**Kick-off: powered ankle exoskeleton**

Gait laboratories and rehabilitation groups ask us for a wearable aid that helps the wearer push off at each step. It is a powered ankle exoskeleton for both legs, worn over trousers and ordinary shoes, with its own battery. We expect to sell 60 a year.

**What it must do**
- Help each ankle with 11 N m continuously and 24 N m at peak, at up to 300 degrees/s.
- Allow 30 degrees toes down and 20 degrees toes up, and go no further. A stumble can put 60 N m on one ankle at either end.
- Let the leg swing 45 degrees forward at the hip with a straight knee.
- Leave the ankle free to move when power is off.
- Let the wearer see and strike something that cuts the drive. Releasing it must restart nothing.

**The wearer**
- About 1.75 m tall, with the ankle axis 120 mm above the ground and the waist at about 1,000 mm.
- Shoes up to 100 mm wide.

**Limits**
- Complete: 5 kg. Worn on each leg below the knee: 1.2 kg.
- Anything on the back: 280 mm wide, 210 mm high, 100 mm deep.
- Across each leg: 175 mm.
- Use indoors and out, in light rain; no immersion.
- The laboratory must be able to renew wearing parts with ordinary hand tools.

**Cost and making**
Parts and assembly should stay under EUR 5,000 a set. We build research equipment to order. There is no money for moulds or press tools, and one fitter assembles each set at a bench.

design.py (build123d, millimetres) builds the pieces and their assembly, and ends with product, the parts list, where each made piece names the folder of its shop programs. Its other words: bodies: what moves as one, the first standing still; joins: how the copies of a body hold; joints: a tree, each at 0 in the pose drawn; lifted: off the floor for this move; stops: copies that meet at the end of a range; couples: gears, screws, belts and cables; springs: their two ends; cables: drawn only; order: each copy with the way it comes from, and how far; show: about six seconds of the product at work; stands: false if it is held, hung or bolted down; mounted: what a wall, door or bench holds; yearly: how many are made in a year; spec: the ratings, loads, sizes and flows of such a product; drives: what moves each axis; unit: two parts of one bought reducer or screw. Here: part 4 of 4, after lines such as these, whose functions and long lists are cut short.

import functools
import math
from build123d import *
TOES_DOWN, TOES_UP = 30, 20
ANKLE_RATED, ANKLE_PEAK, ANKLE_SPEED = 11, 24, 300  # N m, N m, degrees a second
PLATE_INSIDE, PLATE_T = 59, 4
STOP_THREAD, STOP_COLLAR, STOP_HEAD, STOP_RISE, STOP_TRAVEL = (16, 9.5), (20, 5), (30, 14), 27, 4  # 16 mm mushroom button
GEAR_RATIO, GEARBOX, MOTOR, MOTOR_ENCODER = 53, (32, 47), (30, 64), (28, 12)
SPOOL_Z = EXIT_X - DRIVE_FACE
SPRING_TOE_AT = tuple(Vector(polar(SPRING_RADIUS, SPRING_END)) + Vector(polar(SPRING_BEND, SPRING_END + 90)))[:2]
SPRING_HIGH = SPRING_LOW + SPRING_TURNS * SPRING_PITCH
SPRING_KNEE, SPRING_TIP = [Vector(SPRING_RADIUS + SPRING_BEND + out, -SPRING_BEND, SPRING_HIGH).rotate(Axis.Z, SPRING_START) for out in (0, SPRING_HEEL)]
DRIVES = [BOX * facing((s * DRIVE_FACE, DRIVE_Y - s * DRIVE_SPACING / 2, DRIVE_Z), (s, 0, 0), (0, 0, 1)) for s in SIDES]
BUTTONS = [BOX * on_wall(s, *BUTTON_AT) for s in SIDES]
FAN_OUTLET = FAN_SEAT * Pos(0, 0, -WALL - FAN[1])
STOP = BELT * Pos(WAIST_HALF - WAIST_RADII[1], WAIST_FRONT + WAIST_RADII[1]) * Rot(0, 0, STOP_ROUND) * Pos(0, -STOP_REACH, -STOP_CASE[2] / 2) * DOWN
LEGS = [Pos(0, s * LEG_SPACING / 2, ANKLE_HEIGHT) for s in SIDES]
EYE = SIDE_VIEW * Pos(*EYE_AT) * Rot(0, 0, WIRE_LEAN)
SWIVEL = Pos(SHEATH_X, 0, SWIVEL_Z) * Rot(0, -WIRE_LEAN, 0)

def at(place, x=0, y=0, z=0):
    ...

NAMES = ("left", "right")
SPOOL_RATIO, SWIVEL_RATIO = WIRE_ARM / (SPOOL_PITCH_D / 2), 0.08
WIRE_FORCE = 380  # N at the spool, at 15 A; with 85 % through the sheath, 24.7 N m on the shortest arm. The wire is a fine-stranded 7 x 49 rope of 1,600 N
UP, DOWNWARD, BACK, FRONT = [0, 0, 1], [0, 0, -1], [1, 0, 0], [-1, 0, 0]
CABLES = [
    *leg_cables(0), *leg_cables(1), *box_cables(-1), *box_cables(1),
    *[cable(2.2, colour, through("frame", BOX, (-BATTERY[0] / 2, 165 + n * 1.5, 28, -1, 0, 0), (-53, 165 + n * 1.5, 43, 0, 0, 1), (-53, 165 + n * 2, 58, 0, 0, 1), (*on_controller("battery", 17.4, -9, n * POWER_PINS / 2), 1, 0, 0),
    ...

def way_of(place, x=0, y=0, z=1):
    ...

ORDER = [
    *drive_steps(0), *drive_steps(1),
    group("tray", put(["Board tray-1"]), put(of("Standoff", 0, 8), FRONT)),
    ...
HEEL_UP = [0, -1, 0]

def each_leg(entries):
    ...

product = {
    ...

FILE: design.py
    "joints": each_leg(lambda k, side: [
        {"name": f"{side} ankle", "type": "hinge", "on": "frame", "moves": f"{side} foot", "at": at(LEGS[k]), "axis": HEEL_UP, "range": [-TOES_UP, TOES_DOWN], "lifted": True},
        {"name": f"{side} spool", "type": "hinge", "on": "frame", "moves": f"{side} spool", "at": at(DRIVES[k], z=SPOOL_Z), "axis": HEEL_UP},
        {"name": f"{side} rotor", "type": "hinge", "on": "frame", "moves": f"{side} rotor", "at": at(DRIVES[k], z=-GEARBOX[1]), "axis": HEEL_UP},
        {"name": f"{side} swivel", "type": "hinge", "on": "frame", "moves": f"{side} swivel", "at": at(LEGS[k] * SWIVEL), "axis": HEEL_UP},
        {"name": f"{side} eye", "type": "hinge", "on": f"{side} foot", "moves": f"{side} eye", "at": at(LEGS[k] * EYE), "axis": HEEL_UP}]) + [
        {"name": "fan", "type": "hinge", "on": "frame", "moves": "fan", "at": at(FAN_OUTLET), "axis": UP},
        *[{"name": name, "type": "slide", "on": "frame", "moves": name, "at": at(place), "axis": way_of(place, z=-1), "range": [0, travel]}
          for name, place, travel in (("power button", BUTTONS[0], 1.5), ("start button", BUTTONS[1], 1.5), ("stop button", STOP, STOP_TRAVEL))]],
    "stops": each_leg(lambda k, side: [{"joint": f"{side} ankle", "at": end, "between": [f"Side plate-{2 * k + 1}", f"Left knuckle-{k + 1}"]} for end in (-TOES_UP, TOES_DOWN)]),
    "couples": each_leg(lambda k, side: [
        {"follows": f"{side} spool", "drive": f"{side} ankle", "ratio": SPOOL_RATIO, "cable": True},
        {"follows": f"{side} rotor", "drive": f"{side} spool", "ratio": GEAR_RATIO, "between": [f"Motor rotor-{k + 1}", f"Gearbox shaft-{k + 1}"], "unit": True},
        {"follows": f"{side} swivel", "drive": f"{side} ankle", "ratio": SWIVEL_RATIO, "cable": True},
        {"follows": f"{side} eye", "drive": f"{side} ankle", "ratio": SWIVEL_RATIO - 1, "cable": True}]),
    "drives": each_leg(lambda k, side: [{"joint": f"{side} ankle", "by": [f"Motor stator-{k + 1}", f"Motor rotor-{k + 1}"], "rated": ANKLE_RATED, "peak": ANKLE_PEAK, "speed": ANKLE_SPEED, "brake": False}]),
    "springs": each_leg(lambda k, side: [{"copy": f"{hand} spring-{k + 1}", "from": ["frame", at(LEGS[k], SPRING_TIP.X, s * (PLATE_INSIDE + SPRING_HIGH), SPRING_TIP.Y)],
                                          "to": [f"{side} foot", at(LEGS[k], SPRING_TOE_AT[0], s * (PLATE_INSIDE + 1), SPRING_TOE_AT[1])]} for hand, s in (("Left", -1), ("Right", 1))]),
    "cables": CABLES,
    "order": ORDER,
    "show": [{"move": {"left ankle": -12, "right ankle": 4}, "seconds": 0.8},
             *[{"move": {f"{pushing} ankle": push, f"{other} ankle": roll}, "seconds": seconds} for pushing, other in (NAMES, NAMES[::-1]) * 2 for push, roll, seconds in ((28, 4, 0.5), (0, -18, 0.8))],
             {"move": {"left ankle": 0, "right ankle": 0}, "seconds": 0.5}],
    "stands": False,
    "mounted": ["Back pad-1", "Calf plate-1", "Calf plate-2"],  # the wearer carries the box by its belt, and each leg frame by its stirrup and straps
    "spec": {"grams": 3600,
             "volts": 22.2, "watts": 200,
             "loads": each_leg(lambda k, side: [{"on": f"Wire anchor-{k + 1}", "newtons": WIRE_FORCE, "way": way_of(EYE, 0, 1, 0), "at": at(LEGS[k] * EYE)},
                                                {"joint": f"{side} ankle", "newton_metres": ANKLE_PEAK}])},
}
